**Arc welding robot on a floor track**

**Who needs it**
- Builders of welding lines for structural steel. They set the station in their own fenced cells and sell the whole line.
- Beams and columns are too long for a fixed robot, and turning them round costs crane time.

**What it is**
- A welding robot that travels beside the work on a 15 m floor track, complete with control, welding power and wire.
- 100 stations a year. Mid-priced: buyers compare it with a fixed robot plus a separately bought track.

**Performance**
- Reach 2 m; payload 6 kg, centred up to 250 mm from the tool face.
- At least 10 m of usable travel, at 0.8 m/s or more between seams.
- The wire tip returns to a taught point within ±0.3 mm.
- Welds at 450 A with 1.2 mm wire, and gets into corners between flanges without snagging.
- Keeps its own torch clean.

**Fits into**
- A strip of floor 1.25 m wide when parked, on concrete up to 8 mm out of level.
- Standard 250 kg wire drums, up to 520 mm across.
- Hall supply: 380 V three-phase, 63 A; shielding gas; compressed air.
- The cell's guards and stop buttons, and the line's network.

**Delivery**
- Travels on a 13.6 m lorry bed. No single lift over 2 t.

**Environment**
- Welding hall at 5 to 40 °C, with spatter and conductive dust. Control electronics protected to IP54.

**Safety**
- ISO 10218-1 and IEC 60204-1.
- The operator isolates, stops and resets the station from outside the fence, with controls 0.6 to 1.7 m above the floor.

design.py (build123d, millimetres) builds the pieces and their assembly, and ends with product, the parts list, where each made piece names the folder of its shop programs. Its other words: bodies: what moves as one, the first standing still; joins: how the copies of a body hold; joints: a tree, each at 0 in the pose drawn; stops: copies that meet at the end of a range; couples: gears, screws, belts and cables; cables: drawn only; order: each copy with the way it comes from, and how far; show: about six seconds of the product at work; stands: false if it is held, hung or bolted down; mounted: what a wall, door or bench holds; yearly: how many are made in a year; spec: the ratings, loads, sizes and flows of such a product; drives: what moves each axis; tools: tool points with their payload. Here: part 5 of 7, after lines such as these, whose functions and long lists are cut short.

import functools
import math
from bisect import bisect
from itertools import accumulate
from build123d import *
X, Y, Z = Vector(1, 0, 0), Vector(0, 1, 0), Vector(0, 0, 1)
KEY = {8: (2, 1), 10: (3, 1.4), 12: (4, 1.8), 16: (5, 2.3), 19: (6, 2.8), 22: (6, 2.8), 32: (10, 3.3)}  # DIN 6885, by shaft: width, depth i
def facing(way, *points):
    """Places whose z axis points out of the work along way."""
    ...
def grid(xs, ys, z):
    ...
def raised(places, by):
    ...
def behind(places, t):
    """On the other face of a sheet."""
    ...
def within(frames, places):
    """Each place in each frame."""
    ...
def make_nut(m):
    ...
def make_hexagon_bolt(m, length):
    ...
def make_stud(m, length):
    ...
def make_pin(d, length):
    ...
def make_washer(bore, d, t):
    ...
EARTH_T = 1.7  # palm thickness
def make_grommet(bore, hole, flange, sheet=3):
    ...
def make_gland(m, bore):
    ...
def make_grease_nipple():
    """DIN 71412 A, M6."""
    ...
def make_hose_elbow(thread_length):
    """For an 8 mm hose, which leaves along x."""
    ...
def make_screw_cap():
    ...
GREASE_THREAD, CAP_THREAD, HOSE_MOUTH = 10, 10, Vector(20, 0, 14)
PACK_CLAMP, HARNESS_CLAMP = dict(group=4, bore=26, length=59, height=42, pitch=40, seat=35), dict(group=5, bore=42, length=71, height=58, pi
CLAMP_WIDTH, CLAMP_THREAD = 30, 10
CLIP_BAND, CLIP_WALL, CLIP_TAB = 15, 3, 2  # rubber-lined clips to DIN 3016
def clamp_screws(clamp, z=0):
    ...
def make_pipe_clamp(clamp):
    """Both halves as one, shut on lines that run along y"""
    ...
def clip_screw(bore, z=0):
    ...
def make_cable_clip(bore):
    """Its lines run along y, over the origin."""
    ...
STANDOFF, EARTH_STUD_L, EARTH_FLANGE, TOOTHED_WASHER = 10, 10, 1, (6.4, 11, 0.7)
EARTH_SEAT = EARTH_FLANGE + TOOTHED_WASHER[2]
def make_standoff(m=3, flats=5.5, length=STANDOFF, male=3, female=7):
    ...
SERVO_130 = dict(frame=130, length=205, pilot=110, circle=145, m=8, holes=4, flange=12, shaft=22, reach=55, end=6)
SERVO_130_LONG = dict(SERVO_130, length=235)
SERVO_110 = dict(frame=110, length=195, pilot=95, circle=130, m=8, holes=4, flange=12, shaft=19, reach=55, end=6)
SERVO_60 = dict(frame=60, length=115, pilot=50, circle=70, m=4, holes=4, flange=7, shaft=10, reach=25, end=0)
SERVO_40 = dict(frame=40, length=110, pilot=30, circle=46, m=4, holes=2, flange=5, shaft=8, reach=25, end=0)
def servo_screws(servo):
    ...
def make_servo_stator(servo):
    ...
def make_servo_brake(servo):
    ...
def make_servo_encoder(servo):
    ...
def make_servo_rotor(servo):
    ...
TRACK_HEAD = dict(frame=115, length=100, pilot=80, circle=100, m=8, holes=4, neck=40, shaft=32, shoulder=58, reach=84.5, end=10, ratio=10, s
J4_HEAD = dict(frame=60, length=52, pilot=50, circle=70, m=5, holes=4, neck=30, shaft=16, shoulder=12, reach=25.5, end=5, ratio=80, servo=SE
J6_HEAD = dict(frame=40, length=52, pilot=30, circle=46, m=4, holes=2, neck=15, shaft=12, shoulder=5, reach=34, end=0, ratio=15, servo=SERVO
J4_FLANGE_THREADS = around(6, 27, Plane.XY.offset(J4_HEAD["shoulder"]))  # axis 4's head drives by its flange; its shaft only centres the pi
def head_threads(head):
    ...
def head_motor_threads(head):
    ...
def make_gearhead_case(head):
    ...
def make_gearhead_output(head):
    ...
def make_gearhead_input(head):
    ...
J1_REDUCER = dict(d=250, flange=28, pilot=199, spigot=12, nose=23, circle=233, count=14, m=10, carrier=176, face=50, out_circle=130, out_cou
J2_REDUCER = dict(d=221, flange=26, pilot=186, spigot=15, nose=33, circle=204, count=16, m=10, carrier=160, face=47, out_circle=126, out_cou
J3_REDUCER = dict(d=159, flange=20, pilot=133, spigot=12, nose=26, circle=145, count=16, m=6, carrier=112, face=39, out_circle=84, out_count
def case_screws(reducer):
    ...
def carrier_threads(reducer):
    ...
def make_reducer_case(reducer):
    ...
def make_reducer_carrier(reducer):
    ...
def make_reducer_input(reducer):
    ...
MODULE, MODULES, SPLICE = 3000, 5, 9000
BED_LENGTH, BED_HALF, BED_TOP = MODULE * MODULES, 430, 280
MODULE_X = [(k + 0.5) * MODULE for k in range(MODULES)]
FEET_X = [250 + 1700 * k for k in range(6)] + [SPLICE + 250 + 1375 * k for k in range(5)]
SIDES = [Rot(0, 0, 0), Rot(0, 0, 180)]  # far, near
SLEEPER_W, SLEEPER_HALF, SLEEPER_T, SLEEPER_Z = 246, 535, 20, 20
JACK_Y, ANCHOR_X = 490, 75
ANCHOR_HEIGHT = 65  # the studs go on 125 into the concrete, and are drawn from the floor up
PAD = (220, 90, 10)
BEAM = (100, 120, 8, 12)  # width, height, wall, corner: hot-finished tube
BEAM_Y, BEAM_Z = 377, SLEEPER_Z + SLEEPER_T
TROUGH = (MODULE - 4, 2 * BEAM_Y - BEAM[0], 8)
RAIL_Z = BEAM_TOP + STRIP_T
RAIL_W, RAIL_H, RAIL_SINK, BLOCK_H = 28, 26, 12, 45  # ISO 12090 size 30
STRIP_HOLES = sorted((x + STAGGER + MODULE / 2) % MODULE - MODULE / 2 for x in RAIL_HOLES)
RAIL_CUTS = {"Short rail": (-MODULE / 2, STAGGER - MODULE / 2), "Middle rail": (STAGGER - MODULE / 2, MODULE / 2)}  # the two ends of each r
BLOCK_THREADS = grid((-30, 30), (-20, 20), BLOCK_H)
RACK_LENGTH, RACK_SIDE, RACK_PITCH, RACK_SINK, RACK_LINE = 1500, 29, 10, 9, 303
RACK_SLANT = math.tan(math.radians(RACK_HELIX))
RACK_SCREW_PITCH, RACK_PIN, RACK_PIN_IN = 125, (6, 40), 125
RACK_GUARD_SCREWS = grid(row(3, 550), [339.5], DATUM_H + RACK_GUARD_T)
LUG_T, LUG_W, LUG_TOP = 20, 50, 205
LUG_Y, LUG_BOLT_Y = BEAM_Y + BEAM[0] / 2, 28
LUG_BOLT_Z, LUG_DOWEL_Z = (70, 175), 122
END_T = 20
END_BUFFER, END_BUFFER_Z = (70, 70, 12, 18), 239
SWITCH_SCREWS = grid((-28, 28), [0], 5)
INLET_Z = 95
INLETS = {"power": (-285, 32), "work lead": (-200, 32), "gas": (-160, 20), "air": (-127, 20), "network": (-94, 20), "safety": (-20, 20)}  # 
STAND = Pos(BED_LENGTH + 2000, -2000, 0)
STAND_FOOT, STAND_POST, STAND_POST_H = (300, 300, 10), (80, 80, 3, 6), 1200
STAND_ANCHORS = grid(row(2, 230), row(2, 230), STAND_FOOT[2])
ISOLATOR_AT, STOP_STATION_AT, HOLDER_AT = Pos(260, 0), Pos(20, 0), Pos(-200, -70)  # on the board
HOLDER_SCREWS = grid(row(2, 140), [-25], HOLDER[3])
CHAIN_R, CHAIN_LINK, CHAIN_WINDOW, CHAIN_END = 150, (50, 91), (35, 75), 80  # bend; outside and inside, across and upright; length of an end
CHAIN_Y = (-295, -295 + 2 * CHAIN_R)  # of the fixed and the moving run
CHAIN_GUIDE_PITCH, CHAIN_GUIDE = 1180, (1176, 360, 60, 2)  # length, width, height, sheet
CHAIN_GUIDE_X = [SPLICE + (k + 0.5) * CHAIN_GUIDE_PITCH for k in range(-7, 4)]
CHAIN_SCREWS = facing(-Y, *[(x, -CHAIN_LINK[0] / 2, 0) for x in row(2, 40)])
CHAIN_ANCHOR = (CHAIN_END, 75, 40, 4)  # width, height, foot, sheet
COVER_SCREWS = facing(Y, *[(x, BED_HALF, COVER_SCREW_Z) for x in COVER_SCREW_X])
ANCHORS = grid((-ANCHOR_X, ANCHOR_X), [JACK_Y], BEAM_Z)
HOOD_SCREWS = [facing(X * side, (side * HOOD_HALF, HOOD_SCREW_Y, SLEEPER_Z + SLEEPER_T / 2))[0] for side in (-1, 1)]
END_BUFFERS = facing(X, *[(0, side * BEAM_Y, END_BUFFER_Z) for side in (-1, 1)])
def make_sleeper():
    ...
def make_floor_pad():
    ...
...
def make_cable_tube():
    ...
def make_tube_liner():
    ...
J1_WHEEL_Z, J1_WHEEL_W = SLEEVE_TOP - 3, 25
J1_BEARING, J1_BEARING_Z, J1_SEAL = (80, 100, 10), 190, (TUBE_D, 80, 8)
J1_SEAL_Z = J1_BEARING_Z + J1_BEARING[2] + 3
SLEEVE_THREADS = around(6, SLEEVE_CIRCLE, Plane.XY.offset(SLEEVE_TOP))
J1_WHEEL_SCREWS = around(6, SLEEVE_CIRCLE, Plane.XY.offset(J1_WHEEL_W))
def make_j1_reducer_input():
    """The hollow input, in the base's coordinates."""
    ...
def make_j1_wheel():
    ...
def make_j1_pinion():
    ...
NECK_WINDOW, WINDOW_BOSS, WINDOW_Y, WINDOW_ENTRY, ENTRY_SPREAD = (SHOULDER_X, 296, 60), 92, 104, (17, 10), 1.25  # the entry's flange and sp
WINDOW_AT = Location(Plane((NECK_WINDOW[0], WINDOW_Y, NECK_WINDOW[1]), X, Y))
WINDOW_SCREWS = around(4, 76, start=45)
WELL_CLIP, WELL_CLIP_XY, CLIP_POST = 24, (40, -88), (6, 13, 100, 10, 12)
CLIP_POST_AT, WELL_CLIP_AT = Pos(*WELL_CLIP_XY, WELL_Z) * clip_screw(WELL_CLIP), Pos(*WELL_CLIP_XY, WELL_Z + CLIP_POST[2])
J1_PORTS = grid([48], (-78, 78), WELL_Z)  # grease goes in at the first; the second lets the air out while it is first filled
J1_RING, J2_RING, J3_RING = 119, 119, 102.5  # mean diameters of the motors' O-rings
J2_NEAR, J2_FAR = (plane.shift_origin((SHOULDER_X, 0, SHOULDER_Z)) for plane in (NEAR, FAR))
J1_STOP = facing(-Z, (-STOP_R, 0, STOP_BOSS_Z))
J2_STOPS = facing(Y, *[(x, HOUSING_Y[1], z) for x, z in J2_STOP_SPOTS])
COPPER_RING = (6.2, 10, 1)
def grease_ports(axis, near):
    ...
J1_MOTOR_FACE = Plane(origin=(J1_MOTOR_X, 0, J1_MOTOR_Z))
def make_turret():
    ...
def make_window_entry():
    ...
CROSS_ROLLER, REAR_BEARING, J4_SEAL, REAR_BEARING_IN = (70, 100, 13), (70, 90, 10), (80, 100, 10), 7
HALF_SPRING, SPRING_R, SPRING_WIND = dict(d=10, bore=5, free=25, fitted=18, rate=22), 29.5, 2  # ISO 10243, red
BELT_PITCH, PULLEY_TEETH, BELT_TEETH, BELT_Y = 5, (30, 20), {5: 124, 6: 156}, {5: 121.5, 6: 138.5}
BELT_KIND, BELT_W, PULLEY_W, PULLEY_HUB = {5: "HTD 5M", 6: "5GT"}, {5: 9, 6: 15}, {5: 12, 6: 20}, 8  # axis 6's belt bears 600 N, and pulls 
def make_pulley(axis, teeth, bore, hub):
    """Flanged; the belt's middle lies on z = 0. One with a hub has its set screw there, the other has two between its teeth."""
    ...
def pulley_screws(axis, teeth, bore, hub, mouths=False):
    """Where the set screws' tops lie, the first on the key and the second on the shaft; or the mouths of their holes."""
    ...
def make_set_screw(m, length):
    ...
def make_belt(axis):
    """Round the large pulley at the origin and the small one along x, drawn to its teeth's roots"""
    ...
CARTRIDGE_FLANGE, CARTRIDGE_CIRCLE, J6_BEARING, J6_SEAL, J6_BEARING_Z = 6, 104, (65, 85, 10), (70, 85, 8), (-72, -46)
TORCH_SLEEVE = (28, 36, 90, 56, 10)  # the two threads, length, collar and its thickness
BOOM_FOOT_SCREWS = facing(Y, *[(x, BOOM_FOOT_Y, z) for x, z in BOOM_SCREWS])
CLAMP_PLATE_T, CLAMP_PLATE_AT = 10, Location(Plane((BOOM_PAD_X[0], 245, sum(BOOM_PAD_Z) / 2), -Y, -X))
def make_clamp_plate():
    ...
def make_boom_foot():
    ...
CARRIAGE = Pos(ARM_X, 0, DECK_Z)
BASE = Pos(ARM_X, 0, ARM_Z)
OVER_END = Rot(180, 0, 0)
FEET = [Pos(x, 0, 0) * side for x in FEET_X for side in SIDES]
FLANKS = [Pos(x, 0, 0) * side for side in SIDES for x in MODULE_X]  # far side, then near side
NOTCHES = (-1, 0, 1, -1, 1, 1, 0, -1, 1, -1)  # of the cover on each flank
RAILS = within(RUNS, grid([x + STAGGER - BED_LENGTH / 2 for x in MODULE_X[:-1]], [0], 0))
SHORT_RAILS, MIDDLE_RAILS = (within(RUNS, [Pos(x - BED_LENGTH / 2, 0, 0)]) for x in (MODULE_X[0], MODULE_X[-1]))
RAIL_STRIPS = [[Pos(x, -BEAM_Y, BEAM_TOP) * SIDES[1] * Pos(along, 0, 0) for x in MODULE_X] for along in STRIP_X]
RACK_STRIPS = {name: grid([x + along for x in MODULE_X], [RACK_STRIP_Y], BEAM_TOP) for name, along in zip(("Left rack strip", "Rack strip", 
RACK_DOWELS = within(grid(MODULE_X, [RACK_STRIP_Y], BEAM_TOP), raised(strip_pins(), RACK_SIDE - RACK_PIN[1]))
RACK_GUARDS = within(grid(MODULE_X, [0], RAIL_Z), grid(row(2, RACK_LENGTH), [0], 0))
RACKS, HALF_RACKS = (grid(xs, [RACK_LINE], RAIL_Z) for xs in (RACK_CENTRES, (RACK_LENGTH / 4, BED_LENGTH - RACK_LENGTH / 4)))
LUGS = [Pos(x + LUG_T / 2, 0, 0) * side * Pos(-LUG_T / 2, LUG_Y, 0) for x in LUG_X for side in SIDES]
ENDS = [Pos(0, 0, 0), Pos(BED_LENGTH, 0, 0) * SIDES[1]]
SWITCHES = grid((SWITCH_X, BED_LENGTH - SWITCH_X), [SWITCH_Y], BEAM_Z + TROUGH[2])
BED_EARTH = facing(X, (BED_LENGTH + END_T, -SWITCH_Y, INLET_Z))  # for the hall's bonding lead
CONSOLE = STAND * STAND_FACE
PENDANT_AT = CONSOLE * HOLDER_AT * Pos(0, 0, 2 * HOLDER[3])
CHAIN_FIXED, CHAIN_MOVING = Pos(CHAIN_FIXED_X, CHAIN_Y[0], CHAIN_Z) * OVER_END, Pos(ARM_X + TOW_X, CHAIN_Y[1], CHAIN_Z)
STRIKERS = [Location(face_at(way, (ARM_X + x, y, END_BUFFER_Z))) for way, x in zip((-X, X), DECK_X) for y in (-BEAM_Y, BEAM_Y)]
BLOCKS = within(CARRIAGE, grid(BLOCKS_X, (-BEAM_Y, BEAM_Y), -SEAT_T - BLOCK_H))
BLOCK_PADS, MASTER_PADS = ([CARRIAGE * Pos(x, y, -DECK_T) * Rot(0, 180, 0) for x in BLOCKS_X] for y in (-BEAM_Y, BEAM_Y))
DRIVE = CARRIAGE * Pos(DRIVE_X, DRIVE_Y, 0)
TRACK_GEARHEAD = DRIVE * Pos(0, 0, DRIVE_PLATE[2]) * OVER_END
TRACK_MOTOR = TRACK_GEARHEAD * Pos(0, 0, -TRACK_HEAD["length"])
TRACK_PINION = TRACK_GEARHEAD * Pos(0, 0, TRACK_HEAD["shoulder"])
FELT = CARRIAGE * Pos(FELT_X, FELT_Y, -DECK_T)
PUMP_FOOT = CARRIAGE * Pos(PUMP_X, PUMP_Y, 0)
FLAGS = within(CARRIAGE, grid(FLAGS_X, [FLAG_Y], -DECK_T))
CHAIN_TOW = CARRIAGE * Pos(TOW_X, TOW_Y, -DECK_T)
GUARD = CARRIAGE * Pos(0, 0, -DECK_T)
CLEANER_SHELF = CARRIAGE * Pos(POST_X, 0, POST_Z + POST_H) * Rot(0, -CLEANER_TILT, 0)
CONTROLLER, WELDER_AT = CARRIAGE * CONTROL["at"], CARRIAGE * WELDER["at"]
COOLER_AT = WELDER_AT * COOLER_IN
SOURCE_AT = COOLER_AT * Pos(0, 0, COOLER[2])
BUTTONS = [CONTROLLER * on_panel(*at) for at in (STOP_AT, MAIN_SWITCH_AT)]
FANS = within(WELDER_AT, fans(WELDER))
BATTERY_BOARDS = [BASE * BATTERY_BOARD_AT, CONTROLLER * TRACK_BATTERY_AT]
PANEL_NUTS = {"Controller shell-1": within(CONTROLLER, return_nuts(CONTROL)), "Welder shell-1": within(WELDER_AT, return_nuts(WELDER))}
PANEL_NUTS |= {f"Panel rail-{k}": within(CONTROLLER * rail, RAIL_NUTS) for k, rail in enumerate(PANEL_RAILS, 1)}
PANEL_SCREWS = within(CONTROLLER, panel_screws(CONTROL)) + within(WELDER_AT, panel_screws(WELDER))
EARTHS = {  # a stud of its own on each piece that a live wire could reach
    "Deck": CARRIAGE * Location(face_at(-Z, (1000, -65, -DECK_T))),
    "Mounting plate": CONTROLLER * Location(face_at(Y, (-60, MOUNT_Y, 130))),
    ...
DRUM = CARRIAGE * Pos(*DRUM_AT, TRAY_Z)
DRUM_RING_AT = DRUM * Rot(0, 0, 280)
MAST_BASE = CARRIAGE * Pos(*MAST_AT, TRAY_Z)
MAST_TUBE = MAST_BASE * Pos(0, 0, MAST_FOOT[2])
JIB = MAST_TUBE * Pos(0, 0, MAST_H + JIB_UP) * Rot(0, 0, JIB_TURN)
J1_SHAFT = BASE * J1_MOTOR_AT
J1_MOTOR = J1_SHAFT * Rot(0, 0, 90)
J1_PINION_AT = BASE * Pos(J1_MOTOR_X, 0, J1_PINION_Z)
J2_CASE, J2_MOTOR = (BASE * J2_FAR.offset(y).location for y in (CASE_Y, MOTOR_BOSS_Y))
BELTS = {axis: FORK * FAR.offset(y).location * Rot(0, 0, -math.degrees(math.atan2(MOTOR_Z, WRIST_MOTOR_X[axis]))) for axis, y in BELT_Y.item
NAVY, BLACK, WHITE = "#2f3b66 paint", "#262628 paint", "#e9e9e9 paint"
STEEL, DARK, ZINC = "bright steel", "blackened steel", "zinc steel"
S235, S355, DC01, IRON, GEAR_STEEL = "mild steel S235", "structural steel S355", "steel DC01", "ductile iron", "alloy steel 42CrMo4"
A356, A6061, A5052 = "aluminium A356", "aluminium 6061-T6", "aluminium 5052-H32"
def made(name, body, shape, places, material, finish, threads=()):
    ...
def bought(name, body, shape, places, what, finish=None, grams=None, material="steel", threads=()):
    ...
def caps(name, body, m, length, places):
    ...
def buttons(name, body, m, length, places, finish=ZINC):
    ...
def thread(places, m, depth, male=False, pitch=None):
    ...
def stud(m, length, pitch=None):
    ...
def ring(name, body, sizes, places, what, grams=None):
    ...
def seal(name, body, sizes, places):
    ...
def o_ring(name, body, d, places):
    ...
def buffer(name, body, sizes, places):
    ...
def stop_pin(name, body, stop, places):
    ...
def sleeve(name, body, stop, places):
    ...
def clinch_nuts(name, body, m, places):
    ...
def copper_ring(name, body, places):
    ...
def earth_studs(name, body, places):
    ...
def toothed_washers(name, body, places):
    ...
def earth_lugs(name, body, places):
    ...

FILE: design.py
def connectors(name, sockets, what, grams):
    m, places = SOCKET_THREADS[sockets[0]], facing(-Z, *[(*BOX_SOCKETS[k], -BOX_PLATE) for k in sockets])
    return bought(name, "carriage", make_round_connector(m), within(BASE, places), f"keyed panel socket M{m} with plug, {what}", "nickel", grams, "zinc", stud(m, 8, 1.5))


def cable_entry(name, cabinet):
    what = f"split cable entry with strain relief, {len(cabinet['lanes'])} cables, for a {cabinet['hole']} hole"
    return bought(name, "carriage", make_cable_entry(cabinet), CARRIAGE * cabinet["at"] * Pos(cabinet["duct"]), what, "black rubber", cabinet["hole"], "rubber")


def pipe_clamp(name, body, clamp, places):
    return bought(name, body, make_pipe_clamp(clamp), places, "pipe clamp DIN 3015-1, group {group}, two halves with a rubber insert for {bore}".format(**clamp), "black plastic", clamp["height"], "PP")


def clamp_caps(name, body, clamp, places, spacer=0):
    return caps(name, body, 6, clamp["seat"] + spacer + CLAMP_THREAD, within(places, clamp_screws(clamp, clamp["seat"])))


def cable_clip(name, body, bore, place):
    return bought(name, body, make_cable_clip(bore), place, f"rubber-lined clip DIN 3016, {bore} x {CLIP_BAND}, for M6", "black rubber", bore)


def nipple(name, body, places):
    return bought(name, body, make_grease_nipple(), places, "grease nipple DIN 71412 A M6", "zinc steel", 3, threads=stud(6, 5.5))


def gland(name, body, m):
    places = facing(X, *[(BED_LENGTH + END_T, y, INLET_Z) for y, size in INLETS.values() if size == m])
    return bought(name, body, make_gland(m, m - 8), places, f"cable gland M{m} x 1.5, nylon, IP68", "black plastic", m - 8, "PA6", stud(m, 8, 1.5))


# Motors by axis: sizes, name, grams and colour.
MOTORS = {
    7: (SERVO_130, "AC servo motor 130 frame, 200 V 2 kW, 7.7 N m, 2500 rpm, 24 V brake, absolute encoder", 10500, BLACK),
    1: (SERVO_130, "AC servo motor 130 frame, 200 V 2.5 kW, 9.5 N m, 3500 rpm top, 24 V brake, absolute encoder", 10500, WHITE),
    2: (SERVO_130_LONG, "AC servo motor 130 frame, 200 V 3 kW, 14.3 N m, 3300 rpm top, 24 V brake, absolute encoder", 12500, WHITE),
    3: (SERVO_110, "AC servo motor 110 frame, 200 V 1.5 kW, 4.8 N m, 3600 rpm top, 24 V brake, absolute encoder", 6500, WHITE),
    4: (SERVO_60, "AC servo motor 60 frame, 200 V 200 W, 0.64 N m, 6000 rpm top, 24 V brake, absolute encoder", 1400, BLACK),
    5: (SERVO_40, "AC servo motor 40 frame, 200 V 150 W, 0.48 N m, 6000 rpm top, 24 V brake, absolute encoder", 750, BLACK),
    6: (SERVO_40, "AC servo motor 40 frame, 200 V 150 W, 0.48 N m, 6000 rpm top, 24 V brake, absolute encoder", 750, BLACK),
}
MOTOR_PARTS = {"stator": (make_servo_stator, 0.56), "brake": (make_servo_brake, 0.15), "encoder": (make_servo_encoder, 0.04), "rotor": (make_servo_rotor, 0.25)}


def motor(axis, part, body, place):
    (servo, what, grams, colour), (make, share) = MOTORS[axis], MOTOR_PARTS[part]
    threads = thread(grid([0], [0], servo["reach"]), servo["end"], 3 * servo["end"]) if part == "rotor" and servo["end"] else ()
    return bought(f"Axis {axis} {part}", body, make(servo), place, what, STEEL if part == "rotor" else colour, round(share * grams), threads=threads)


GEARHEADS = {
    7: (TRACK_HEAD, "planetary gearbox 115, 10:1, 260 N m", 7500),
    4: (J4_HEAD, "strain wave gearbox 17, 80:1, 27 N m, flange output", 900),
    6: (J6_HEAD, "planetary gearbox 40, 15:1, 18 N m, 5 arcmin", 400),
}


def gearhead(axis, part, body, place):
    head, what, grams = GEARHEADS[axis]
    end = thread(grid([0], [0], head["reach"]), head["end"], 3 * head["end"]) if head["end"] else []
    make, share, threads = {
        "case": (make_gearhead_case, 0.72, thread(head_threads(head), head["m"], 2.5 * head["m"]) + thread(head_motor_threads(head), head["servo"]["m"], 2.5 * head["servo"]["m"])),
        "output": (make_gearhead_output, 0.17, end + thread(J4_FLANGE_THREADS, 5, head["flange"][1]) if "flange" in head else end),
        "input": (make_gearhead_input, 0.11, ()),
    }[part]
    return bought(f"Axis {axis} gearbox {part}", body, make(head), place, what, BLACK if part == "case" else STEEL, round(share * grams), threads=threads)


REDUCERS = {
    1: (J1_REDUCER, "cycloidal reducer 100C, hollow, 36.75:1, 980 N m", 19500),
    2: (J2_REDUCER, "cycloidal reducer 125N, 121:1, 1225 N m", 13900),
    3: (J3_REDUCER, "cycloidal reducer 42N, 126:1, 412 N m", 6300),
}


def reducer(axis, part, body, place):
    sizes, what, grams = REDUCERS[axis]
    if part == "case":
        shape, share, threads = make_reducer_case(sizes), 0.35, ()
    elif part == "carrier":
        shape, share, threads = make_reducer_carrier(sizes), 0.57, thread(carrier_threads(sizes), sizes["out_m"], 2.5 * sizes["out_m"])
    else:
        shape, share, threads = (make_reducer_input(sizes), 0.08, ()) if "servo" in sizes else (make_j1_reducer_input(), 0.08, thread(SLEEVE_THREADS, 5, 12))
    return bought(f"Axis {axis} reducer {part}", body, shape, place, what, STEEL, round(share * grams), threads=threads)


def wall_unit(name, what, grams):
    size, places = WALL_UNITS[name]
    return bought(name, "carriage", make_wall_unit(size), within(CONTROLLER, places), what, "grey plastic", grams, "ABS")


def pulley(name, body, sizes, place):
    (axis, teeth, bore, _), rim = sizes.values(), pulley_screws(**sizes, mouths=True)
    what = f"timing pulley {BELT_KIND[axis]}, {teeth} teeth, {BELT_W[axis]} mm belt, bore {bore} with keyway, steel"
    return bought(name, body, make_pulley(**sizes), place, what, DARK, round(0.01 * teeth**2 * PULLEY_W[axis] + 30), threads=thread(rim, 4, rim[0].position.X - bore / 2 - KEY[bore][1]))


def belt(name, axis):
    return bought(name, "forearm", make_belt(axis), BELTS[axis], f"timing belt {BELT_KIND[axis]}, {BELT_W[axis]} wide, {BELT_TEETH[axis]} teeth", "black rubber", round(0.017 * BELT_W[axis] * BELT_TEETH[axis]), "rubber")


def across_lugs(x, way):
    return facing(way, *[(x, y * (LUG_Y + LUG_BOLT_Y), z) for y in (1, -1) for z in LUG_BOLT_Z])


def covers(notch):
    return [flank for flank, end in zip(FLANKS, NOTCHES) if end == notch]


def on_standoffs(frame, size):
    return within(frame, board_holes(size, STANDOFF + BOARD_T))


WAVE_NAME = "strain wave reducer, hollow unit 20, 80 to 1, 34 N m, bore 21"
CROSS_ROLLER_NAME = "crossed roller bearing 70 x 100 x 13, split outer ring, 27.7 kN"
J1_BEARING_NAME, REAR_BEARING_NAME, J6_BEARING_NAME = ("thin section bearing {} x {} x {}, {}".format(*sizes, kind) for sizes, kind in ((J1_BEARING, "radial, clearance C3"), (REAR_BEARING, "radial"), (J6_BEARING, "angular")))
HALF_SPRING_NAME = "compression die spring ISO 10243, {d} x {free} free length, {rate} N/mm, fitted length {fitted}".format(**HALF_SPRING)
TORCH_NAME, FELT_NAME = "robot MIG torch 500 A, water-cooled, 30 degree neck", "felt lubricating pinion, 18 teeth, on its axle"
ADAPTER_THREADS = stud(*TORCH_SLEEVE[1:3], 1.5) + thread(grid([0], [0], TORCH_SLEEVE[4]), TORCH_SLEEVE[0], TORCH_SLEEVE[2], pitch=1.5)
STANDOFF_THREADS = stud(3, 3) + thread(grid([0], [0], STANDOFF), 3, 7)
CHAIN_NAME = f"closed energy chain {CHAIN_WINDOW[0]} x {CHAIN_WINDOW[1]}, R{CHAIN_R}, {(CHAIN_RUNS + math.pi * CHAIN_R) / 1000:.1f} m, to glide on its side, with end links and strain relief"

# Cap screws are of class 12.9. Every screw on the carriage and the arm is set with medium threadlocker, which also seals plugs and open threads.
# The flat joints of reducers, gear case, wrist and covers are sealed with liquid gasket.
if __name__ == "__main__":
    assembly = Compound(children=[
        *made("Sleeper", "bed", make_sleeper(), grid(FEET_X, [0], 0), S235, NAVY, thread(within(SIDES, grid([0], [JACK_Y], BEAM_Z)), 20, SLEEPER_T)),  # Sleeper
        *made("Floor pad", "bed", make_floor_pad(), within(FEET, [Pos(0, JACK_Y, 0)]), S235, DARK),  # Floor pad
        *bought("Jack bolt", "bed", make_hexagon_bolt(20, 60), within(FEET, grid([0], [JACK_Y], PAD[2] + 60)), "ISO4017 M20x60", DARK),  # Jack bolt
        *bought("Jack nut", "bed", make_nut(20), within(FEET, grid([0], [JACK_Y], BEAM_Z)), "ISO4032 M20", DARK),  # Jack nut
        *bought("Anchor stud", "bed", make_stud(16, ANCHOR_HEIGHT), within(FEET, raised(ANCHORS, ANCHOR_HEIGHT - BEAM_Z)) + within(STAND, raised(STAND_ANCHORS, ANCHOR_HEIGHT - STAND_FOOT[2])), f"ROD M16x{ANCHOR_HEIGHT}"),  # Anchor stud
        *bought("Anchor nut", "bed", make_nut(16), within(FEET, ANCHORS) + within(STAND, STAND_ANCHORS), "ISO4032 M16"),  # Anchor nut
        *made("Bed beam", "bed", make_bed_beam(), within(FLANKS, [Pos(0, BEAM_Y, BEAM_Z + BEAM[1] / 2)]), S355, NAVY),  # Bed beam
        *made("Trough floor", "bed", make_trough_floor(), grid(MODULE_X, [0], BEAM_Z), S235, NAVY),  # Trough floor
        *made("Rail strip", "bed", make_rail_strip(), RAIL_STRIPS[0] + RAIL_STRIPS[1], S235, NAVY),  # Rail strip
        *made("Middle rail strip", "bed", make_rail_strip(2), RAIL_STRIPS[2], S235, NAVY),  # Middle rail strip
        *made("Left rack strip", "bed", make_rack_strip(0), RACK_STRIPS["Left rack strip"], S235, NAVY),  # Left rack strip
        *made("Rack strip", "bed", make_rack_strip(1), RACK_STRIPS["Rack strip"], S235, NAVY),  # Rack strip
        *made("Right rack strip", "bed", make_rack_strip(2), RACK_STRIPS["Right rack strip"], S235, NAVY),  # Right rack strip
        *made("Splice lug", "bed", make_splice_lug(), LUGS, S235, NAVY),  # Splice lug
        *made("Chain guide", "bed", make_chain_guide(), grid(CHAIN_GUIDE_X, [sum(CHAIN_Y) / 2], BEAM_Z + TROUGH[2]), DC01, NAVY),  # Chain guide
        *made("Chain anchor", "bed", make_chain_anchor(), Pos(CHAIN_FIXED_X, CHAIN_Y[0] + CHAIN_LINK[0] / 2, BEAM_Z + TROUGH[2] + CHAIN_GUIDE[3]), S235, NAVY),  # Chain anchor
        *bought("Chain fixed end", "bed", make_chain_end(), CHAIN_FIXED, CHAIN_NAME, "black plastic", 220, "PA6-GF30", thread(CHAIN_SCREWS, 6, 7.5)),  # Chain fixed end

        *caps("Chain anchor screw", "bed", 6, 10, within(CHAIN_FIXED, raised(CHAIN_SCREWS, CHAIN_ANCHOR[3]))),  # Chain anchor screw
        *bought("Splice dowel", "bed", make_pin(12, 40), facing(X, *[(SPLICE - LUG_T, y * (LUG_Y + LUG_BOLT_Y), LUG_DOWEL_Z) for y in (1, -1)]), "ISO2338 12x40"),  # Splice dowel
        *bought("Splice bolt", "bed", make_hexagon_bolt(12, 55), across_lugs(SPLICE - LUG_T, -X), "ISO4017 M12x55", DARK),  # Splice bolt
        *bought("Splice nut", "bed", make_nut(12), across_lugs(SPLICE + LUG_T, X), "ISO4032 M12", DARK),  # Splice nut
        *bought("Rail", "bed", make_rail(), RAILS, "profile rail 30, 3000 long", DARK, 13400),  # Rail
        *bought("Short rail", "bed", make_rail(RAIL_CUTS["Short rail"], STRIP_HOLES), SHORT_RAILS, "profile rail 30, 1000 long", DARK, 4470),  # Short rail
        *bought("Middle rail", "bed", make_rail(RAIL_CUTS["Middle rail"], STRIP_HOLES), MIDDLE_RAILS, "profile rail 30, 2000 long", DARK, 8930),  # Middle rail
        *caps("Rail screw", "bed", 8, 25, within(FLANKS, grid(STRIP_HOLES, [BEAM_Y], RAIL_Z + RAIL_H - RAIL_SINK))),  # Rail screw
        *bought("Rack", "bed", make_rack(), RACKS, "helical rack module 3, 29 x 29 x 1500, hardened and ground", DARK, 8500),  # Rack
        *bought("Half rack", "bed", make_rack(RACK_LENGTH // 2), HALF_RACKS, "helical rack module 3, 29 x 29 x 750, hardened and ground", DARK, 4250),  # Half rack
        *caps("Rack screw", "bed", 8, 30, within(Pos(BED_LENGTH / 2, RACK_LINE, RAIL_Z), rack_screws(BED_LENGTH, RACK_SIDE - RACK_SINK))),  # Rack screw
        *bought("Rack dowel", "bed", make_pin(*RACK_PIN), RACK_DOWELS, "ISO2338 {}x{}".format(*RACK_PIN)),  # Rack dowel
        *made("Rack guard", "bed", make_rack_guard(), RACK_GUARDS, DC01, NAVY),  # Rack guard
        *buttons("Rack guard screw", "bed", 4, 8, within(RACK_GUARDS, RACK_GUARD_SCREWS), DARK),  # Rack guard screw
        *made("Left end panel", "bed", make_end_panel(1), Pos(0, 0, 0), S235, NAVY),  # Left end panel
        *made("Right end panel", "bed", make_end_panel(-1), Pos(BED_LENGTH, 0, 0), S235, NAVY),  # Right end panel
        *bought("End bolt", "bed", make_hexagon_bolt(12, 55), within(ENDS, across_lugs(-END_T, -X)), "ISO4017 M12x55", DARK),  # End bolt
        *bought("End nut", "bed", make_nut(12), within(ENDS, across_lugs(LUG_T, X)), "ISO4032 M12", DARK),  # End nut
        *buffer("End buffer", "bed", END_BUFFER, within(ENDS, END_BUFFERS)),  # End buffer
        *bought("Overtravel switch", "bed", make_overtravel_switch(), SWITCHES, "inductive safety switch 40 x 40, 24 V, two relay contacts", "black plastic", 250, "PBT-GF30"),  # Overtravel switch
        *caps("Switch screw", "bed", 5, 12, within(SWITCHES, SWITCH_SCREWS)),  # Switch screw
        *gland("Mains gland", "bed", 32),  # Mains gland
        *gland("Service gland", "bed", 20),  # Service gland
        *made("Stand foot", "bed", make_stand_foot(), STAND, S235, NAVY),  # Stand foot
        *made("Stand post", "bed", make_stand_post(), STAND * Pos(0, 0, STAND_FOOT[2]), S235, NAVY),  # Stand post
        *bought("Post plug", "bed", make_post_plug(), STAND * Pos(0, 0, STAND_FOOT[2] + STAND_POST_H), "ribbed plug for 80 x 80 x 3 tube", "black plastic", 40, "HDPE"),  # Post plug
        *made("Stand board", "bed", make_stand_board(), CONSOLE, S235, NAVY),  # Stand board
        *bought("Isolator", "bed", make_isolator(), CONSOLE * ISOLATOR_AT, "enclosed isolator, 3 poles 380 V 63 A, lockable, IP65", "grey plastic", 700, "PC"),  # Isolator
        *bought("Stop station", "bed", make_stop_station(), CONSOLE * STOP_STATION_AT, "control station 24 V: two-channel emergency stop, reset button, spring-return key, sockets for pendant and guards, IP65", "yellow plastic", 600, "PC"),  # Stop station
        *buttons("Station screw", "bed", 5, 8, within(CONSOLE, station_screws(EAR_T)) + within(CONSOLE * HOLDER_AT, HOLDER_SCREWS)),  # Station screw
        *made("Pendant holder", "bed", make_pendant_holder(), CONSOLE * HOLDER_AT, S235, NAVY),  # Pendant holder
        *bought("Teach pendant", "bed", make_pendant(), PENDANT_AT, "teach pendant, 8 inch, 24 V 8 W, with two-channel emergency stop and three-position enabling switch, three-pole mode key, start button and a 20 m lead", "dark grey plastic", 1200, "ABS"),  # Teach pendant
        *earth_studs("Bed earth stud", "bed", BED_EARTH),  # Bed earth stud
        *toothed_washers("Bed earth washer", "bed", raised(BED_EARTH, EARTH_FLANGE)),  # Bed earth washer
        *bought("Bed earth nut", "bed", make_nut(6), raised(BED_EARTH, EARTH_SEAT), "ISO4032 M6", ZINC),  # Bed earth nut
        *made("Side cover", "bed", make_side_cover(), covers(0), S235, NAVY),  # Side cover
        *made("Left notched cover", "bed", make_side_cover(-1), covers(-1), S235, NAVY),  # Left notched cover
        *made("Right notched cover", "bed", make_side_cover(1), covers(1), S235, NAVY),  # Right notched cover
        *buttons("Cover screw", "bed", 6, 12, within(FLANKS, COVER_SCREWS), DARK),  # Cover screw
        *made("Foot hood", "bed", make_foot_hood(), FEET, DC01, NAVY),  # Foot hood
        *buttons("Hood screw", "bed", 5, 10, within(FEET, HOOD_SCREWS), DARK),  # Hood screw

        *made("Deck", "carriage", make_deck(), CARRIAGE, S235, BLACK),  # Deck
        *made("Block pad", "carriage", make_block_pad(), BLOCK_PADS, S235, BLACK),  # Block pad
        *made("Master pad", "carriage", make_block_pad(True), MASTER_PADS, S235, BLACK),  # Master pad
        *made("Striker", "carriage", make_striker(), STRIKERS, S235, BLACK),  # Striker
        *bought("Guide block", "carriage", make_guide_block(), BLOCKS, "profile rail carriage 30, long, sealed, with oil ports and metering valve, 47.3 kN", STEEL, 1160, threads=thread(BLOCK_THREADS, 8, 15)),  # Guide block
        *caps("Block screw", "carriage", 8, 40, within(BLOCKS, raised(BLOCK_THREADS, SEAT_T))),  # Block screw
        *made("Drive plate", "carriage", make_drive_plate(), DRIVE, S235, DARK),  # Drive plate
        *bought("Drive plate washer", "carriage", make_washer(*DRIVE_WASHER), within(DRIVE, DRIVE_SCREWS), "heavy washer DIN 7349, {} x {} x {}".format(*DRIVE_WASHER), DARK, 13),  # Drive plate washer
        *caps("Drive plate screw", "carriage", 10, 30, within(DRIVE, raised(DRIVE_SCREWS, DRIVE_WASHER[2]))),  # Drive plate screw
        *made("Mesh adjuster", "carriage", make_adjuster(), CARRIAGE * Pos(DRIVE_X, ADJUSTER_Y, 0), S235, DARK),  # Mesh adjuster
        *caps("Adjuster screw", "carriage", 8, 30, within(CARRIAGE * Pos(DRIVE_X, ADJUSTER_Y, 0), ADJUSTER_SCREWS)),  # Adjuster screw
        *caps("Draw screw", "carriage", 6, 40, within(CARRIAGE, facing(Y, (DRIVE_X, ADJUSTER_Y + ADJUSTER[1] / 2, DRIVE_PLATE[2] / 2)))),  # Draw screw
        *gearhead(7, "case", "carriage", TRACK_GEARHEAD),  # Axis 7 gearbox case
        *gearhead(7, "output", "track pinion", TRACK_GEARHEAD),  # Axis 7 gearbox output
        *gearhead(7, "input", "axis 7 rotor", TRACK_GEARHEAD),  # Axis 7 gearbox input
        *caps("Axis 7 gearbox screw", "carriage", 8, 30, within(TRACK_GEARHEAD, raised(head_threads(TRACK_HEAD), DRIVE_PLATE[2]))),  # Axis 7 gearbox screw
        *motor(7, "stator", "carriage", TRACK_MOTOR),  # Axis 7 stator
        *motor(7, "brake", "carriage", TRACK_MOTOR),  # Axis 7 brake
        *motor(7, "encoder", "carriage", TRACK_MOTOR),  # Axis 7 encoder
        *motor(7, "rotor", "axis 7 rotor", TRACK_MOTOR),  # Axis 7 rotor
        *caps("Axis 7 motor screw", "carriage", 8, 25, within(TRACK_MOTOR, servo_screws(SERVO_130))),  # Axis 7 motor screw
        *made("Track pinion", "track pinion", make_track_pinion(), TRACK_PINION, GEAR_STEEL, STEEL),  # Track pinion
        *bought("Track pinion washer", "track pinion", make_washer(10.5, 40, 4), TRACK_PINION * Pos(0, 0, PINION_W), "shaft end washer 10.5 x 40 x 4", DARK, 37),  # Track pinion washer
        *caps("Track pinion screw", "track pinion", 10, 25, TRACK_PINION * Pos(0, 0, PINION_W + 4)),  # Track pinion screw
        *bought("Felt axle", "carriage", make_felt_axle(), FELT, FELT_NAME, STEEL, 85, threads=thread(grid([0], [0], 15), 10, 15, True)),  # Felt axle
        *bought("Felt pinion", "felt pinion", make_felt_pinion(), FELT * Pos(0, 0, -FELT_DROP) * Rot(0, 0, 90 - math.degrees(PINION_W * RACK_SLANT / (RACK_LINE - FELT_Y))), FELT_NAME, "grey felt", 25, "felt"),  # Felt pinion
        *made("Pump bracket", "carriage", make_pump_bracket(), PUMP_FOOT, S235, NAVY),  # Pump bracket
        *caps("Pump bracket screw", "carriage", 6, 16, within(PUMP_FOOT, PUMP_FOOT_SCREWS)),  # Pump bracket screw
        *bought("Oil pump", "carriage", make_wall_unit(PUMP), PUMP_FOOT * PUMP_AT, "lubrication pump 24 V 10 W with 125 ml tank", "black plastic", 450, "PA6"),  # Oil pump
        *buttons("Pump screw", "carriage", 5, 8, within(PUMP_FOOT * PUMP_AT, ear_places(PUMP, EAR_T))),  # Pump screw
        *made("Switch flag", "carriage", make_switch_flag(), FLAGS, S235, BLACK),  # Switch flag
        *made("Chain tow", "carriage", make_chain_tow(), CHAIN_TOW, S235, BLACK),  # Chain tow
        *bought("Chain moving end", "carriage", make_chain_end(), CHAIN_MOVING, CHAIN_NAME, "black plastic", 220, "PA6-GF30", thread(CHAIN_SCREWS, 6, 7.5)),  # Chain moving end
        *caps("Chain tow screw", "carriage", 6, 10, within(CHAIN_MOVING, raised(CHAIN_SCREWS, TOW[3]))),  # Chain tow screw
        *made("Pinion guard", "carriage", make_pinion_guard(), GUARD, DC01, BLACK),  # Pinion guard
        *caps("Hanger screw", "carriage", 6, 12, within(FLAGS, FLAG_SCREWS) + within(CHAIN_TOW, TOW_SCREWS) + within(GUARD, GUARD_SCREWS)),  # Hanger screw
        *bought("Deck grommet", "carriage", make_grommet(*DECK_GROMMET), [GUARD * Pos(duct) for duct in (DECK_DUCT, PACK_DUCT)], "open grommet, {} bore, for a {} hole".format(*DECK_GROMMET), "black rubber", 70, "rubber"),  # Deck grommet
        *pipe_clamp("Deck clamp", "carriage", PACK_CLAMP, CARRIAGE * DECK_CLAMP_AT),  # Deck clamp
        *clamp_caps("Deck clamp screw", "carriage", PACK_CLAMP, CARRIAGE * DECK_CLAMP_AT),  # Deck clamp screw
        *made("Pedestal foot", "carriage", make_pedestal_foot(), CARRIAGE, S235, BLACK),  # Pedestal foot
        *made("Pedestal column", "carriage", make_pedestal_column(), CARRIAGE * Pos(0, 0, FOOT_T), S355, BLACK),  # Pedestal column
        *made("Pedestal top", "carriage", make_pedestal_top(), BASE * Pos(0, 0, -TOP_T), S235, BLACK),  # Pedestal top
        *caps("Pedestal screw", "carriage", 16, 40, within(CARRIAGE, FOOT_SCREWS)),  # Pedestal screw
        *made("Cleaner arm", "carriage", make_cleaner_arm(), CARRIAGE * Pos(POST_X + POST[0] / 2, 0, CLEANER_ARM_Z), S235, BLACK),  # Cleaner arm
        *made("Cleaner post", "carriage", make_cleaner_post(), CARRIAGE * Pos(POST_X, 0, POST_Z), S235, BLACK),  # Cleaner post
        *made("Cleaner gusset", "carriage", make_cleaner_gusset(), CARRIAGE * Pos(POST_X + POST[0] / 2, 0, POST_Z + CLEANER_ARM[1]), S235, BLACK),  # Cleaner gusset
        *made("Cleaner shelf", "carriage", make_cleaner_shelf(), CLEANER_SHELF, S235, BLACK),  # Cleaner shelf
        *bought("Torch cleaner", "carriage", make_torch_cleaner(), CLEANER_SHELF * Pos(0, 0, SHELF_T), "torch cleaning station with reamer, wire cutter and sprayer, 24 V, 6 bar", BLACK, 11000),  # Torch cleaner
        *caps("Cleaner screw", "carriage", 6, 12, within(CLEANER_SHELF, raised(CLEANER_SCREWS, SHELF_T))),  # Cleaner screw

        *made("Cross tube", "carriage", make_cross_tube(), within(CARRIAGE, grid(CROSS_X, [0], 0)), S355, NAVY),  # Cross tube
        *caps("Cross tube screw", "carriage", 10, 25, within(CARRIAGE, grid(CROSS_X, CROSS_SCREW_Y, CROSS_TUBE[2]))),  # Cross tube screw
        *made("Tray floor", "carriage", make_tray_floor(), CARRIAGE, S235, NAVY),  # Tray floor
        *made("Far rim", "carriage", make_rim(FAR_RIM_LENGTH), CARRIAGE * Pos(TRAY_X[0], TRAY_Y[1] - RIM[0] / 2, TRAY_Z + RIM[1] / 2), S235, NAVY),  # Far rim
        *made("Front rim", "carriage", make_rim(FRONT_RIM_LENGTH), CARRIAGE * Pos(TRAY_X[0] + RIM[0] / 2, FRONT_RIM_Y, TRAY_Z + RIM[1] / 2) * Rot(0, 0, 90), S235, NAVY),  # Front rim
        *made("Tray skirt", "carriage", make_tray_skirt(), CARRIAGE, S235, NAVY),  # Tray skirt
        *made("Drum ring", "carriage", make_drum_ring(), DRUM_RING_AT, S235, NAVY),  # Drum ring
        *caps("Drum screw", "carriage", *DRUM_SCREW, within(DRUM_RING_AT, DRUM_SCREWS)),  # Drum screw
        *bought("Wire drum", "carriage", make_wire_drum(), DRUM, "drum of 250 kg welding wire 1.2 mm", BLACK, 262000),  # Wire drum
        *bought("Drum hood", "carriage", make_drum_hood(), DRUM * Pos(0, 0, DRUM_H), "pay-off hood for a wire drum", "#262628 plastic", 2500, "HDPE"),  # Drum hood
        *made("Mast foot", "carriage", make_mast_foot(), MAST_BASE, S235, WHITE),  # Mast foot
        *bought("Mast washer", "carriage", make_washer(*LOCK_WASHER), within(MAST_BASE, MAST_SCREWS), "wedge-locking washer pair {} x {} x {}".format(*LOCK_WASHER), ZINC, 1.3),  # Mast washer
        *caps("Mast screw", "carriage", 8, 20, within(MAST_BASE, raised(MAST_SCREWS, LOCK_WASHER[2]))),  # Mast screw
        *made("Mast", "carriage", make_mast(), MAST_TUBE, S235, WHITE),  # Mast
        *made("Mast pin", "carriage", make_mast_pin(), MAST_TUBE * Pos(0, 0, MAST_H - MAST_PLUG), S235, WHITE),  # Mast pin
        *caps("Mast pin screw", "carriage", 10, 20, within(MAST_TUBE, MAST_KNOB)),  # Mast pin screw
        *made("Jib", "carriage", make_jib(), JIB, S235, WHITE),  # Jib
        *bought("Jib plug", "carriage", make_tube_plug(), [JIB * facing(way, (x, 0, 0))[0] for way, x in zip((-X, X), JIB_ENDS)], "ribbed plug for 30 x 2 tube", "white plastic", 3, "HDPE"),  # Jib plug
        *made("Controller floor", "carriage", make_control_floor(), CONTROLLER, DC01, WHITE),  # Controller floor
        *made("Controller shell", "carriage", make_cabinet_shell(CONTROL), CONTROLLER, DC01, WHITE),  # Controller shell
        *made("Controller lid", "carriage", make_cabinet_lid(CONTROL), CONTROLLER * Pos(0, 0, CONTROL["h"] - SHELL_T), DC01, WHITE),  # Controller lid
        *made("Panel rail", "carriage", make_panel_rail(), within(CONTROLLER, PANEL_RAILS), DC01, WHITE),  # Panel rail
        *made("Panel gasket", "carriage", make_panel_gasket(), CONTROLLER, "foam", "black rubber"),  # Panel gasket
        *made("Controller panel", "carriage", make_service_panel(CONTROL), CONTROLLER, DC01, WHITE),  # Controller panel
        *made("Hatch gasket", "carriage", make_hatch_gasket(), CONTROLLER * HATCH_AT, "rubber EPDM", "black rubber"),  # Hatch gasket
        *made("Hatch", "carriage", make_hatch(), CONTROLLER * HATCH_AT * Pos(0, 0, GASKET_GAP), DC01, WHITE),  # Hatch
        *clinch_nuts("Hatch nut", "carriage", 4, behind(within(CONTROLLER * HATCH_AT, HATCH_SCREWS), SHELL_T)),  # Hatch nut
        *buttons("Hatch screw", "carriage", 4, 10, within(CONTROLLER * HATCH_AT, raised(HATCH_SCREWS, GASKET_GAP + SHELL_T))),  # Hatch screw
        *bought("Heat exchanger", "carriage", make_heat_exchanger(), CONTROLLER * EXCHANGER_AT, "air-to-air cabinet heat exchanger 20 W/K with two fans and gasket, 24 V 40 W, IP54", WHITE, 6500, "aluminium", thread(behind(EXCHANGER_SCREWS, 0), 5, 12)),  # Heat exchanger
        *buttons("Exchanger screw", "carriage", 5, 10, behind(within(CONTROLLER * EXCHANGER_AT, EXCHANGER_SCREWS), SHELL_T)),  # Exchanger screw
        *made("Mounting plate", "carriage", make_mounting_plate(), CONTROLLER, DC01, WHITE),  # Mounting plate
        *made("Welder floor", "carriage", make_welder_floor(), WELDER_AT, DC01, WHITE),  # Welder floor
        *made("Welder shell", "carriage", make_cabinet_shell(WELDER), WELDER_AT, DC01, WHITE),  # Welder shell
        *made("Welder lid", "carriage", make_cabinet_lid(WELDER), WELDER_AT * Pos(0, 0, WELDER["h"] - SHELL_T), DC01, WHITE),  # Welder lid
        *made("Welder panel", "carriage", make_service_panel(WELDER), WELDER_AT, DC01, WHITE),  # Welder panel
        *made("Air baffle", "carriage", make_air_baffle(), WELDER_AT * Plane.YZ.offset(BAFFLE_X).location, DC01, WHITE),  # Air baffle
        *made("Panel baffle", "carriage", make_panel_baffle(), WELDER_AT * Plane.YZ.offset(BAFFLE_X).location, DC01, WHITE),  # Panel baffle
        *buttons("Cabinet screw", "carriage", 6, 10, within(CONTROLLER, cabinet_screws(CONTROL)) + within(WELDER_AT, cabinet_screws(WELDER))),  # Cabinet screw
        *clinch_nuts("Panel nut", "carriage", 4, behind(sum(PANEL_NUTS.values(), []), SHELL_T)),  # Panel nut
        *buttons("Panel screw", "carriage", 4, 8, PANEL_SCREWS),  # Panel screw
        *cable_entry("Controller cable entry", CONTROL),  # Controller cable entry
        *cable_entry("Welder cable entry", WELDER),  # Welder cable entry
        *earth_studs("Earth stud", "carriage", list(EARTHS.values())),  # Earth stud
        *toothed_washers("Earth washer", "carriage", raised(EARTHS.values(), EARTH_FLANGE)),  # Earth washer
        *earth_lugs("Earth lug", "carriage", raised(EARTHS.values(), EARTH_SEAT)),  # Earth lug
        *bought("Earth nut", "carriage", make_nut(6), within(list(EARTHS.values()), [Pos(0, 0, EARTH_SEAT + EARTH_T) * Rot(0, 0, 30)]), "ISO4032 M6", ZINC),  # Earth nut
        *wall_unit("Large servo drive", "servo drive 200 V 3 kW, 18 A, 54 A peak, safe torque off, 24 V brake output", 2800),  # Large servo drive
        *wall_unit("Small servo drive", "servo drive 200 V 400 W, 2.8 A, 9 A peak, safe torque off, 24 V brake output", 1000),  # Small servo drive
        *wall_unit("Motion computer", "motion computer 24 V 40 W with EtherCAT and 22 inputs and outputs", 1800),  # Motion computer
        *wall_unit("24 V supply", "power supply 200 V to 24 V, 350 W, enclosed", 800),  # 24 V supply
        *wall_unit("Circuit protector", "electronic circuit protector 24 V, eight channels of 1 to 6 A", 250),  # Circuit protector
        *wall_unit("Contactor", "contactor 4 poles 32 A with mirror contact, 24 V coil", 550),  # Contactor
        *wall_unit("Welder contactor", "contactor 3 poles 400 V 50 A with mirror contact, 24 V coil", 900),  # Welder contactor
        *wall_unit("Motor terminals", "terminal strip for motor leads, 12 poles 600 V 57 A and 24 poles 24 A", 500),  # Motor terminals
        *wall_unit("Terminal strip", "two-level terminal strip for signals, with earth bar, 60 poles, 500 V 20 A", 450),  # Terminal strip
        *wall_unit("Mains filter", "mains filter 380 V 30 A, three-phase", 1500),  # Mains filter
        *wall_unit("Welder breaker", "circuit breaker 3 poles 400 V 40 A, curve D", 400),  # Welder breaker
        *wall_unit("Breaker", "circuit breaker 3 poles 400 V 20 A, curve D", 400),  # Breaker
        *clinch_nuts("Unit nut", "carriage", 5, behind(within(CONTROLLER, unit_screws()), MOUNT_T)),  # Unit nut
        *buttons("Unit screw", "carriage", 5, 8, within(CONTROLLER, unit_screws(EAR_T))),  # Unit screw
        *bought("Transformer", "carriage", make_floor_unit(TRANSFORMER), CONTROLLER * TRANSFORMER_AT, "autotransformer, 3 kVA frame, three-phase 380 V to 200 V at 18 A, class F", "grey paint", 32000),  # Transformer
        *bought("Water cooler", "carriage", make_floor_unit(COOLER, True), COOLER_AT, "torch cooler 380 V 300 W with flow switch and fan, 300 m3/h from end to end", "grey paint", 22000, threads=thread(foot_places(COOLER, COOLER[2]), 6, 8)),  # Water cooler
        *bought("Power source", "carriage", make_floor_unit(SOURCE), SOURCE_AT, "MIG power source 380 V, 500 A, IP23, with stop input and fan, 700 m3/h from end to end", "grey paint", 52000),  # Power source
        *buttons("Foot screw", "carriage", 6, 12, within(CONTROLLER * TRANSFORMER_AT, foot_places(TRANSFORMER, FOOT_FLANGE)) + within(COOLER_AT, foot_places(COOLER, FOOT_FLANGE))),  # Foot screw
        *buttons("Source screw", "carriage", 6, 10, within(SOURCE_AT, foot_places(SOURCE, FOOT_FLANGE))),  # Source screw
        *made("Safety board", "carriage", make_board(SAFETY_BOARD), CONTROLLER * SAFETY_BOARD_AT * Pos(0, 0, STANDOFF), "FR4", "green plastic"),  # Safety board
        *bought("Safety board standoff", "carriage", make_standoff(), within(CONTROLLER * SAFETY_BOARD_AT, board_holes(SAFETY_BOARD)), "hexagon standoff M3 x 10, male and female", "brass", 2, "brass", STANDOFF_THREADS),  # Safety board standoff
        *buttons("Safety board screw", "carriage", 3, 6, on_standoffs(CONTROLLER * SAFETY_BOARD_AT, SAFETY_BOARD)),  # Safety board screw
        *bought("Fan", "carriage", make_fan(), raised(FANS, -SHELL_T), "fan 120 x 38, 24 V 7 W, 180 m3/h", "black plastic", 260, "PBT-GF30", thread(FAN_SCREWS, 4, 12)),  # Fan
        *buttons("Fan screw", "carriage", 4, 12, within(FANS, FAN_SCREWS)),  # Fan screw
        *bought("Stop button", "carriage", make_panel_button(40), BUTTONS[0], "emergency stop operator 22 mm, latching", "red plastic", 40, "PA6", stud(22, 14, 1.5)),  # Stop button
        *bought("Stop contacts", "carriage", make_button_contacts(STOP_BLOCK), BUTTONS[0], "contact block 22 mm, two NC, 24 V 6 A", "grey plastic", 45, "PA6", thread(grid([0], [0], -SHELL_T), 22, 12, pitch=1.5)),  # Stop contacts
        *bought("Main switch handle", "carriage", make_panel_button(32), BUTTONS[1], "main switch handle 22 mm, lockable", "red plastic", 40, "PA6", stud(22, 14, 1.5)),  # Main switch handle
        *bought("Main switch", "carriage", make_button_contacts(MAIN_SWITCH_BLOCK), BUTTONS[1], "main switch, 3 poles 380 V 63 A, with earth terminal", "grey plastic", 320, "PA6", thread(grid([0], [0], -SHELL_T), 22, 12, pitch=1.5)),  # Main switch

        *made("Base", "carriage", make_base(), BASE, IRON, BLACK),  # Base

        *caps("Base screw", "carriage", 16, 55, within(BASE, BASE_BOLTS)),  # Base screw
        *bought("Base dowel", "carriage", make_pin(10, 30), within(BASE, facing(Z, *[(x, y, -15) for x, y in ARM_DOWELS])), "ISO2338 10x30"),  # Base dowel
        *made("Cable tube", "carriage", make_cable_tube(), BASE * Pos(0, 0, TUBE_FOOT), "steel C45", STEEL),  # Cable tube
        *made("Tube liner", "carriage", make_tube_liner(), [BASE * Pos(0, 0, TUBE_FOOT - LINER_LIP[1]), BASE * Pos(0, 0, TUBE_TOP + LINER_LIP[1]) * OVER_END], "acetal (POM)", "white plastic"),  # Tube liner
        *made("Connector plate", "carriage", make_connector_plate(), BASE, A6061, BLACK),  # Connector plate
        *caps("Connector plate screw", "carriage", 5, 16, within(BASE, BOX_SCREWS)),  # Connector plate screw
        *connectors("Base connector", (0, 2), "circular connector, 26 poles, 60 V 3 A", 190),  # Base connector
        *connectors("Motor connector", (1,), "circular connector, 250 V, 12 poles of 46 A (70 A for 3 s) and 24 of 13 A", 480),  # Motor connector
        *cable_clip("Motor clip", "carriage", BASE_CLIPS["motors"][0], BASE * BASE_CLIPS["motors"][1]),  # Motor clip
        *cable_clip("Signal clip", "carriage", BASE_CLIPS["signals"][0], BASE * BASE_CLIPS["signals"][1]),  # Signal clip
        *buttons("Clip screw", ["carriage", "carriage", "turret"], 6, 8, within(BASE, [*base_clip_screws(CLIP_TAB), WELL_CLIP_AT * clip_screw(WELL_CLIP, CLIP_TAB)])),  # Clip screw
        *bought("Grease elbow", "carriage", make_hose_elbow(ELBOW_STUD), [BASE * SUMP_PORT, BASE * GREASE_OUTLET], f"elbow fitting M10 x {ELBOW_STUD} for an 8 mm grease hose, brass", "nickel", 30, "brass", stud(GREASE_THREAD, ELBOW_STUD)),  # Grease elbow
        *bought("Axis 1 drain cap", "carriage", make_screw_cap(), BASE * GREASE_OUTLET * Pos(0, 0, -BOX_PLATE) * OVER_END, "sealing screw cap M10, brass", "nickel", 12, "brass", thread(grid([0], [0], CAP_THREAD), GREASE_THREAD, CAP_THREAD)),  # Axis 1 drain cap
        *bought("Service socket", "carriage", make_service_socket(), BASE * SERVICE_SOCKET, "keyed panel socket M32 with screw cap, 12 poles 60 V 8 A", "black plastic", 90, "PA6", stud(SERVICE_THREAD, 12, 1.5)),  # Service socket
        *made("Battery board", "carriage", make_battery_board(), raised(BATTERY_BOARDS, STANDOFF), "FR4", "green plastic"),  # Battery board
        *bought("Battery board standoff", "carriage", make_standoff(), within(BATTERY_BOARDS, board_holes(BATTERY_BOARD)), "hexagon standoff M3 x 10, male and female", "brass", 2, "brass", STANDOFF_THREADS),  # Battery board standoff
        *buttons("Battery board screw", "carriage", 3, 6, on_standoffs(BATTERY_BOARDS, BATTERY_BOARD)),  # Battery board screw
        *reducer(1, "carrier", "carriage", BASE * J1_REDUCER_AT),  # Axis 1 reducer carrier
        *reducer(1, "case", "turret", BASE * J1_REDUCER_AT),  # Axis 1 reducer case
        *reducer(1, "input", "centre gear", BASE),  # Axis 1 reducer input
        *caps("Axis 1 carrier screw", "carriage", 12, 45, within(BASE, j1_carrier_screws())),  # Axis 1 carrier screw
        *caps("Axis 1 case screw", "turret", 10, 45, within(BASE * J1_REDUCER_AT, case_screws(J1_REDUCER))),  # Axis 1 case screw
        *made("Centre gear", "centre gear", make_j1_wheel(), BASE * Pos(0, 0, J1_WHEEL_Z), GEAR_STEEL, STEEL),  # Centre gear
        *caps("Centre gear screw", "centre gear", 5, 30, within(BASE * Pos(0, 0, J1_WHEEL_Z), J1_WHEEL_SCREWS)),  # Centre gear screw
        *ring("Centre bearing inner", "centre gear", J1_BEARING, BASE * Pos(0, 0, J1_BEARING_Z), J1_BEARING_NAME, 70),  # Centre bearing inner
        *ring("Centre bearing outer", "turret", J1_BEARING, BASE * Pos(0, 0, J1_BEARING_Z), J1_BEARING_NAME, 85),  # Centre bearing outer
        *seal("Axis 1 seal", "turret", J1_SEAL, BASE * Pos(0, 0, J1_SEAL_Z + J1_SEAL[2]) * OVER_END),  # Axis 1 seal
        *made("Turret", "turret", make_turret(), BASE, IRON, WHITE),  # Turret
        *stop_pin("Stop pin", "turret", LARGE_STOP, within(BASE, J1_STOP + J2_STOPS)),  # Stop pin
        *sleeve("Axis 1 buffer", "turret", LARGE_STOP, within(BASE, J1_STOP)),  # Axis 1 buffer
        *motor(1, "stator", "turret", J1_MOTOR),  # Axis 1 stator
        *motor(1, "brake", "turret", J1_MOTOR),  # Axis 1 brake
        *motor(1, "encoder", "turret", J1_MOTOR),  # Axis 1 encoder
        *motor(1, "rotor", "axis 1 rotor", J1_SHAFT),  # Axis 1 rotor
        *o_ring("Axis 1 O-ring", "turret", J1_RING, BASE * J1_MOTOR_FACE.location),  # Axis 1 O-ring
        *caps("Axis 1 motor screw", "turret", 8, 25, within(J1_MOTOR, servo_screws(SERVO_130))),  # Axis 1 motor screw
        *made("Axis 1 pinion", "axis 1 rotor", make_j1_pinion(), J1_PINION_AT, GEAR_STEEL, STEEL),  # Axis 1 pinion
        *bought("Axis 1 pinion washer", "axis 1 rotor", make_washer(6.4, 30, 3), J1_PINION_AT * OVER_END, "shaft end washer 6.4 x 30 x 3", DARK, 16),  # Axis 1 pinion washer
        *caps("Axis 1 pinion screw", "axis 1 rotor", 6, 16, J1_PINION_AT * OVER_END * Pos(0, 0, 3)),  # Axis 1 pinion screw
        *nipple("Turret nipple", "turret", within(BASE, J1_PORTS[:1] + grease_ports(2, J2_NEAR)[:1])),  # Turret nipple
        *bought("Axis 1 vent plug", "turret", make_set_screw(6, 8), within(BASE, J1_PORTS[1:]), "ISO4026 M6x8", ZINC),  # Axis 1 vent plug
        *copper_ring("Axis 2 drain ring", "turret", within(BASE, grease_ports(2, J2_NEAR)[1:])),  # Axis 2 drain ring
        *buttons("Axis 2 drain plug", "turret", 6, 10, within(BASE, raised(grease_ports(2, J2_NEAR)[1:], COPPER_RING[2]))),  # Axis 2 drain plug
        *sleeve("Axis 2 buffer", "turret", LARGE_STOP, within(BASE, J2_STOPS)),  # Axis 2 buffer
        *bought("Turret cable entry", "turret", make_window_entry(), BASE * WINDOW_AT, "split cable entry with rubber grommets and strain relief, 3 cables, flange for a 60 hole", "black plastic", 120, "PA6"),  # Turret cable entry
        *caps("Entry screw", "turret", 5, 25, within(BASE * WINDOW_AT, raised(WINDOW_SCREWS, WINDOW_ENTRY[0]))),  # Entry screw
        *bought("Clip post", "turret", make_standoff(*CLIP_POST), BASE * CLIP_POST_AT, "hexagon standoff M6 x 100, male and female", ZINC, 115, threads=stud(6, CLIP_POST[3]) + thread(grid([0], [0], CLIP_POST[2]), 6, CLIP_POST[4])),  # Clip post
        *cable_clip("Well clip", "turret", WELL_CLIP, BASE * WELL_CLIP_AT),  # Well clip
        *reducer(2, "case", "turret", J2_CASE),  # Axis 2 reducer case
        *reducer(2, "carrier", "lower arm", J2_CASE),  # Axis 2 reducer carrier
        *reducer(2, "input", "axis 2 rotor", J2_CASE),  # Axis 2 reducer input
        *caps("Axis 2 case screw", "turret", 10, 40, within(J2_CASE, case_screws(J2_REDUCER))),  # Axis 2 case screw
        *motor(2, "stator", "turret", J2_MOTOR),  # Axis 2 stator
        *motor(2, "brake", "turret", J2_MOTOR),  # Axis 2 brake
        *motor(2, "encoder", "turret", J2_MOTOR),  # Axis 2 encoder
        *motor(2, "rotor", "axis 2 rotor", J2_MOTOR),  # Axis 2 rotor
        *o_ring("Axis 2 O-ring", "turret", J2_RING, J2_MOTOR * OVER_END),  # Axis 2 O-ring
        *caps("Axis 2 motor screw", "turret", 8, 25, within(J2_MOTOR, servo_screws(SERVO_130))),  # Axis 2 motor screw
        *made("Boom foot", "turret", make_boom_foot(), BASE, A6061, WHITE),  # Boom foot
        *caps("Boom screw", "turret", 10, 180, within(BASE, BOOM_FOOT_SCREWS)),  # Boom screw
        *made("Clamp plate", "turret", make_clamp_plate(), BASE * CLAMP_PLATE_AT, A6061, WHITE),  # Clamp plate
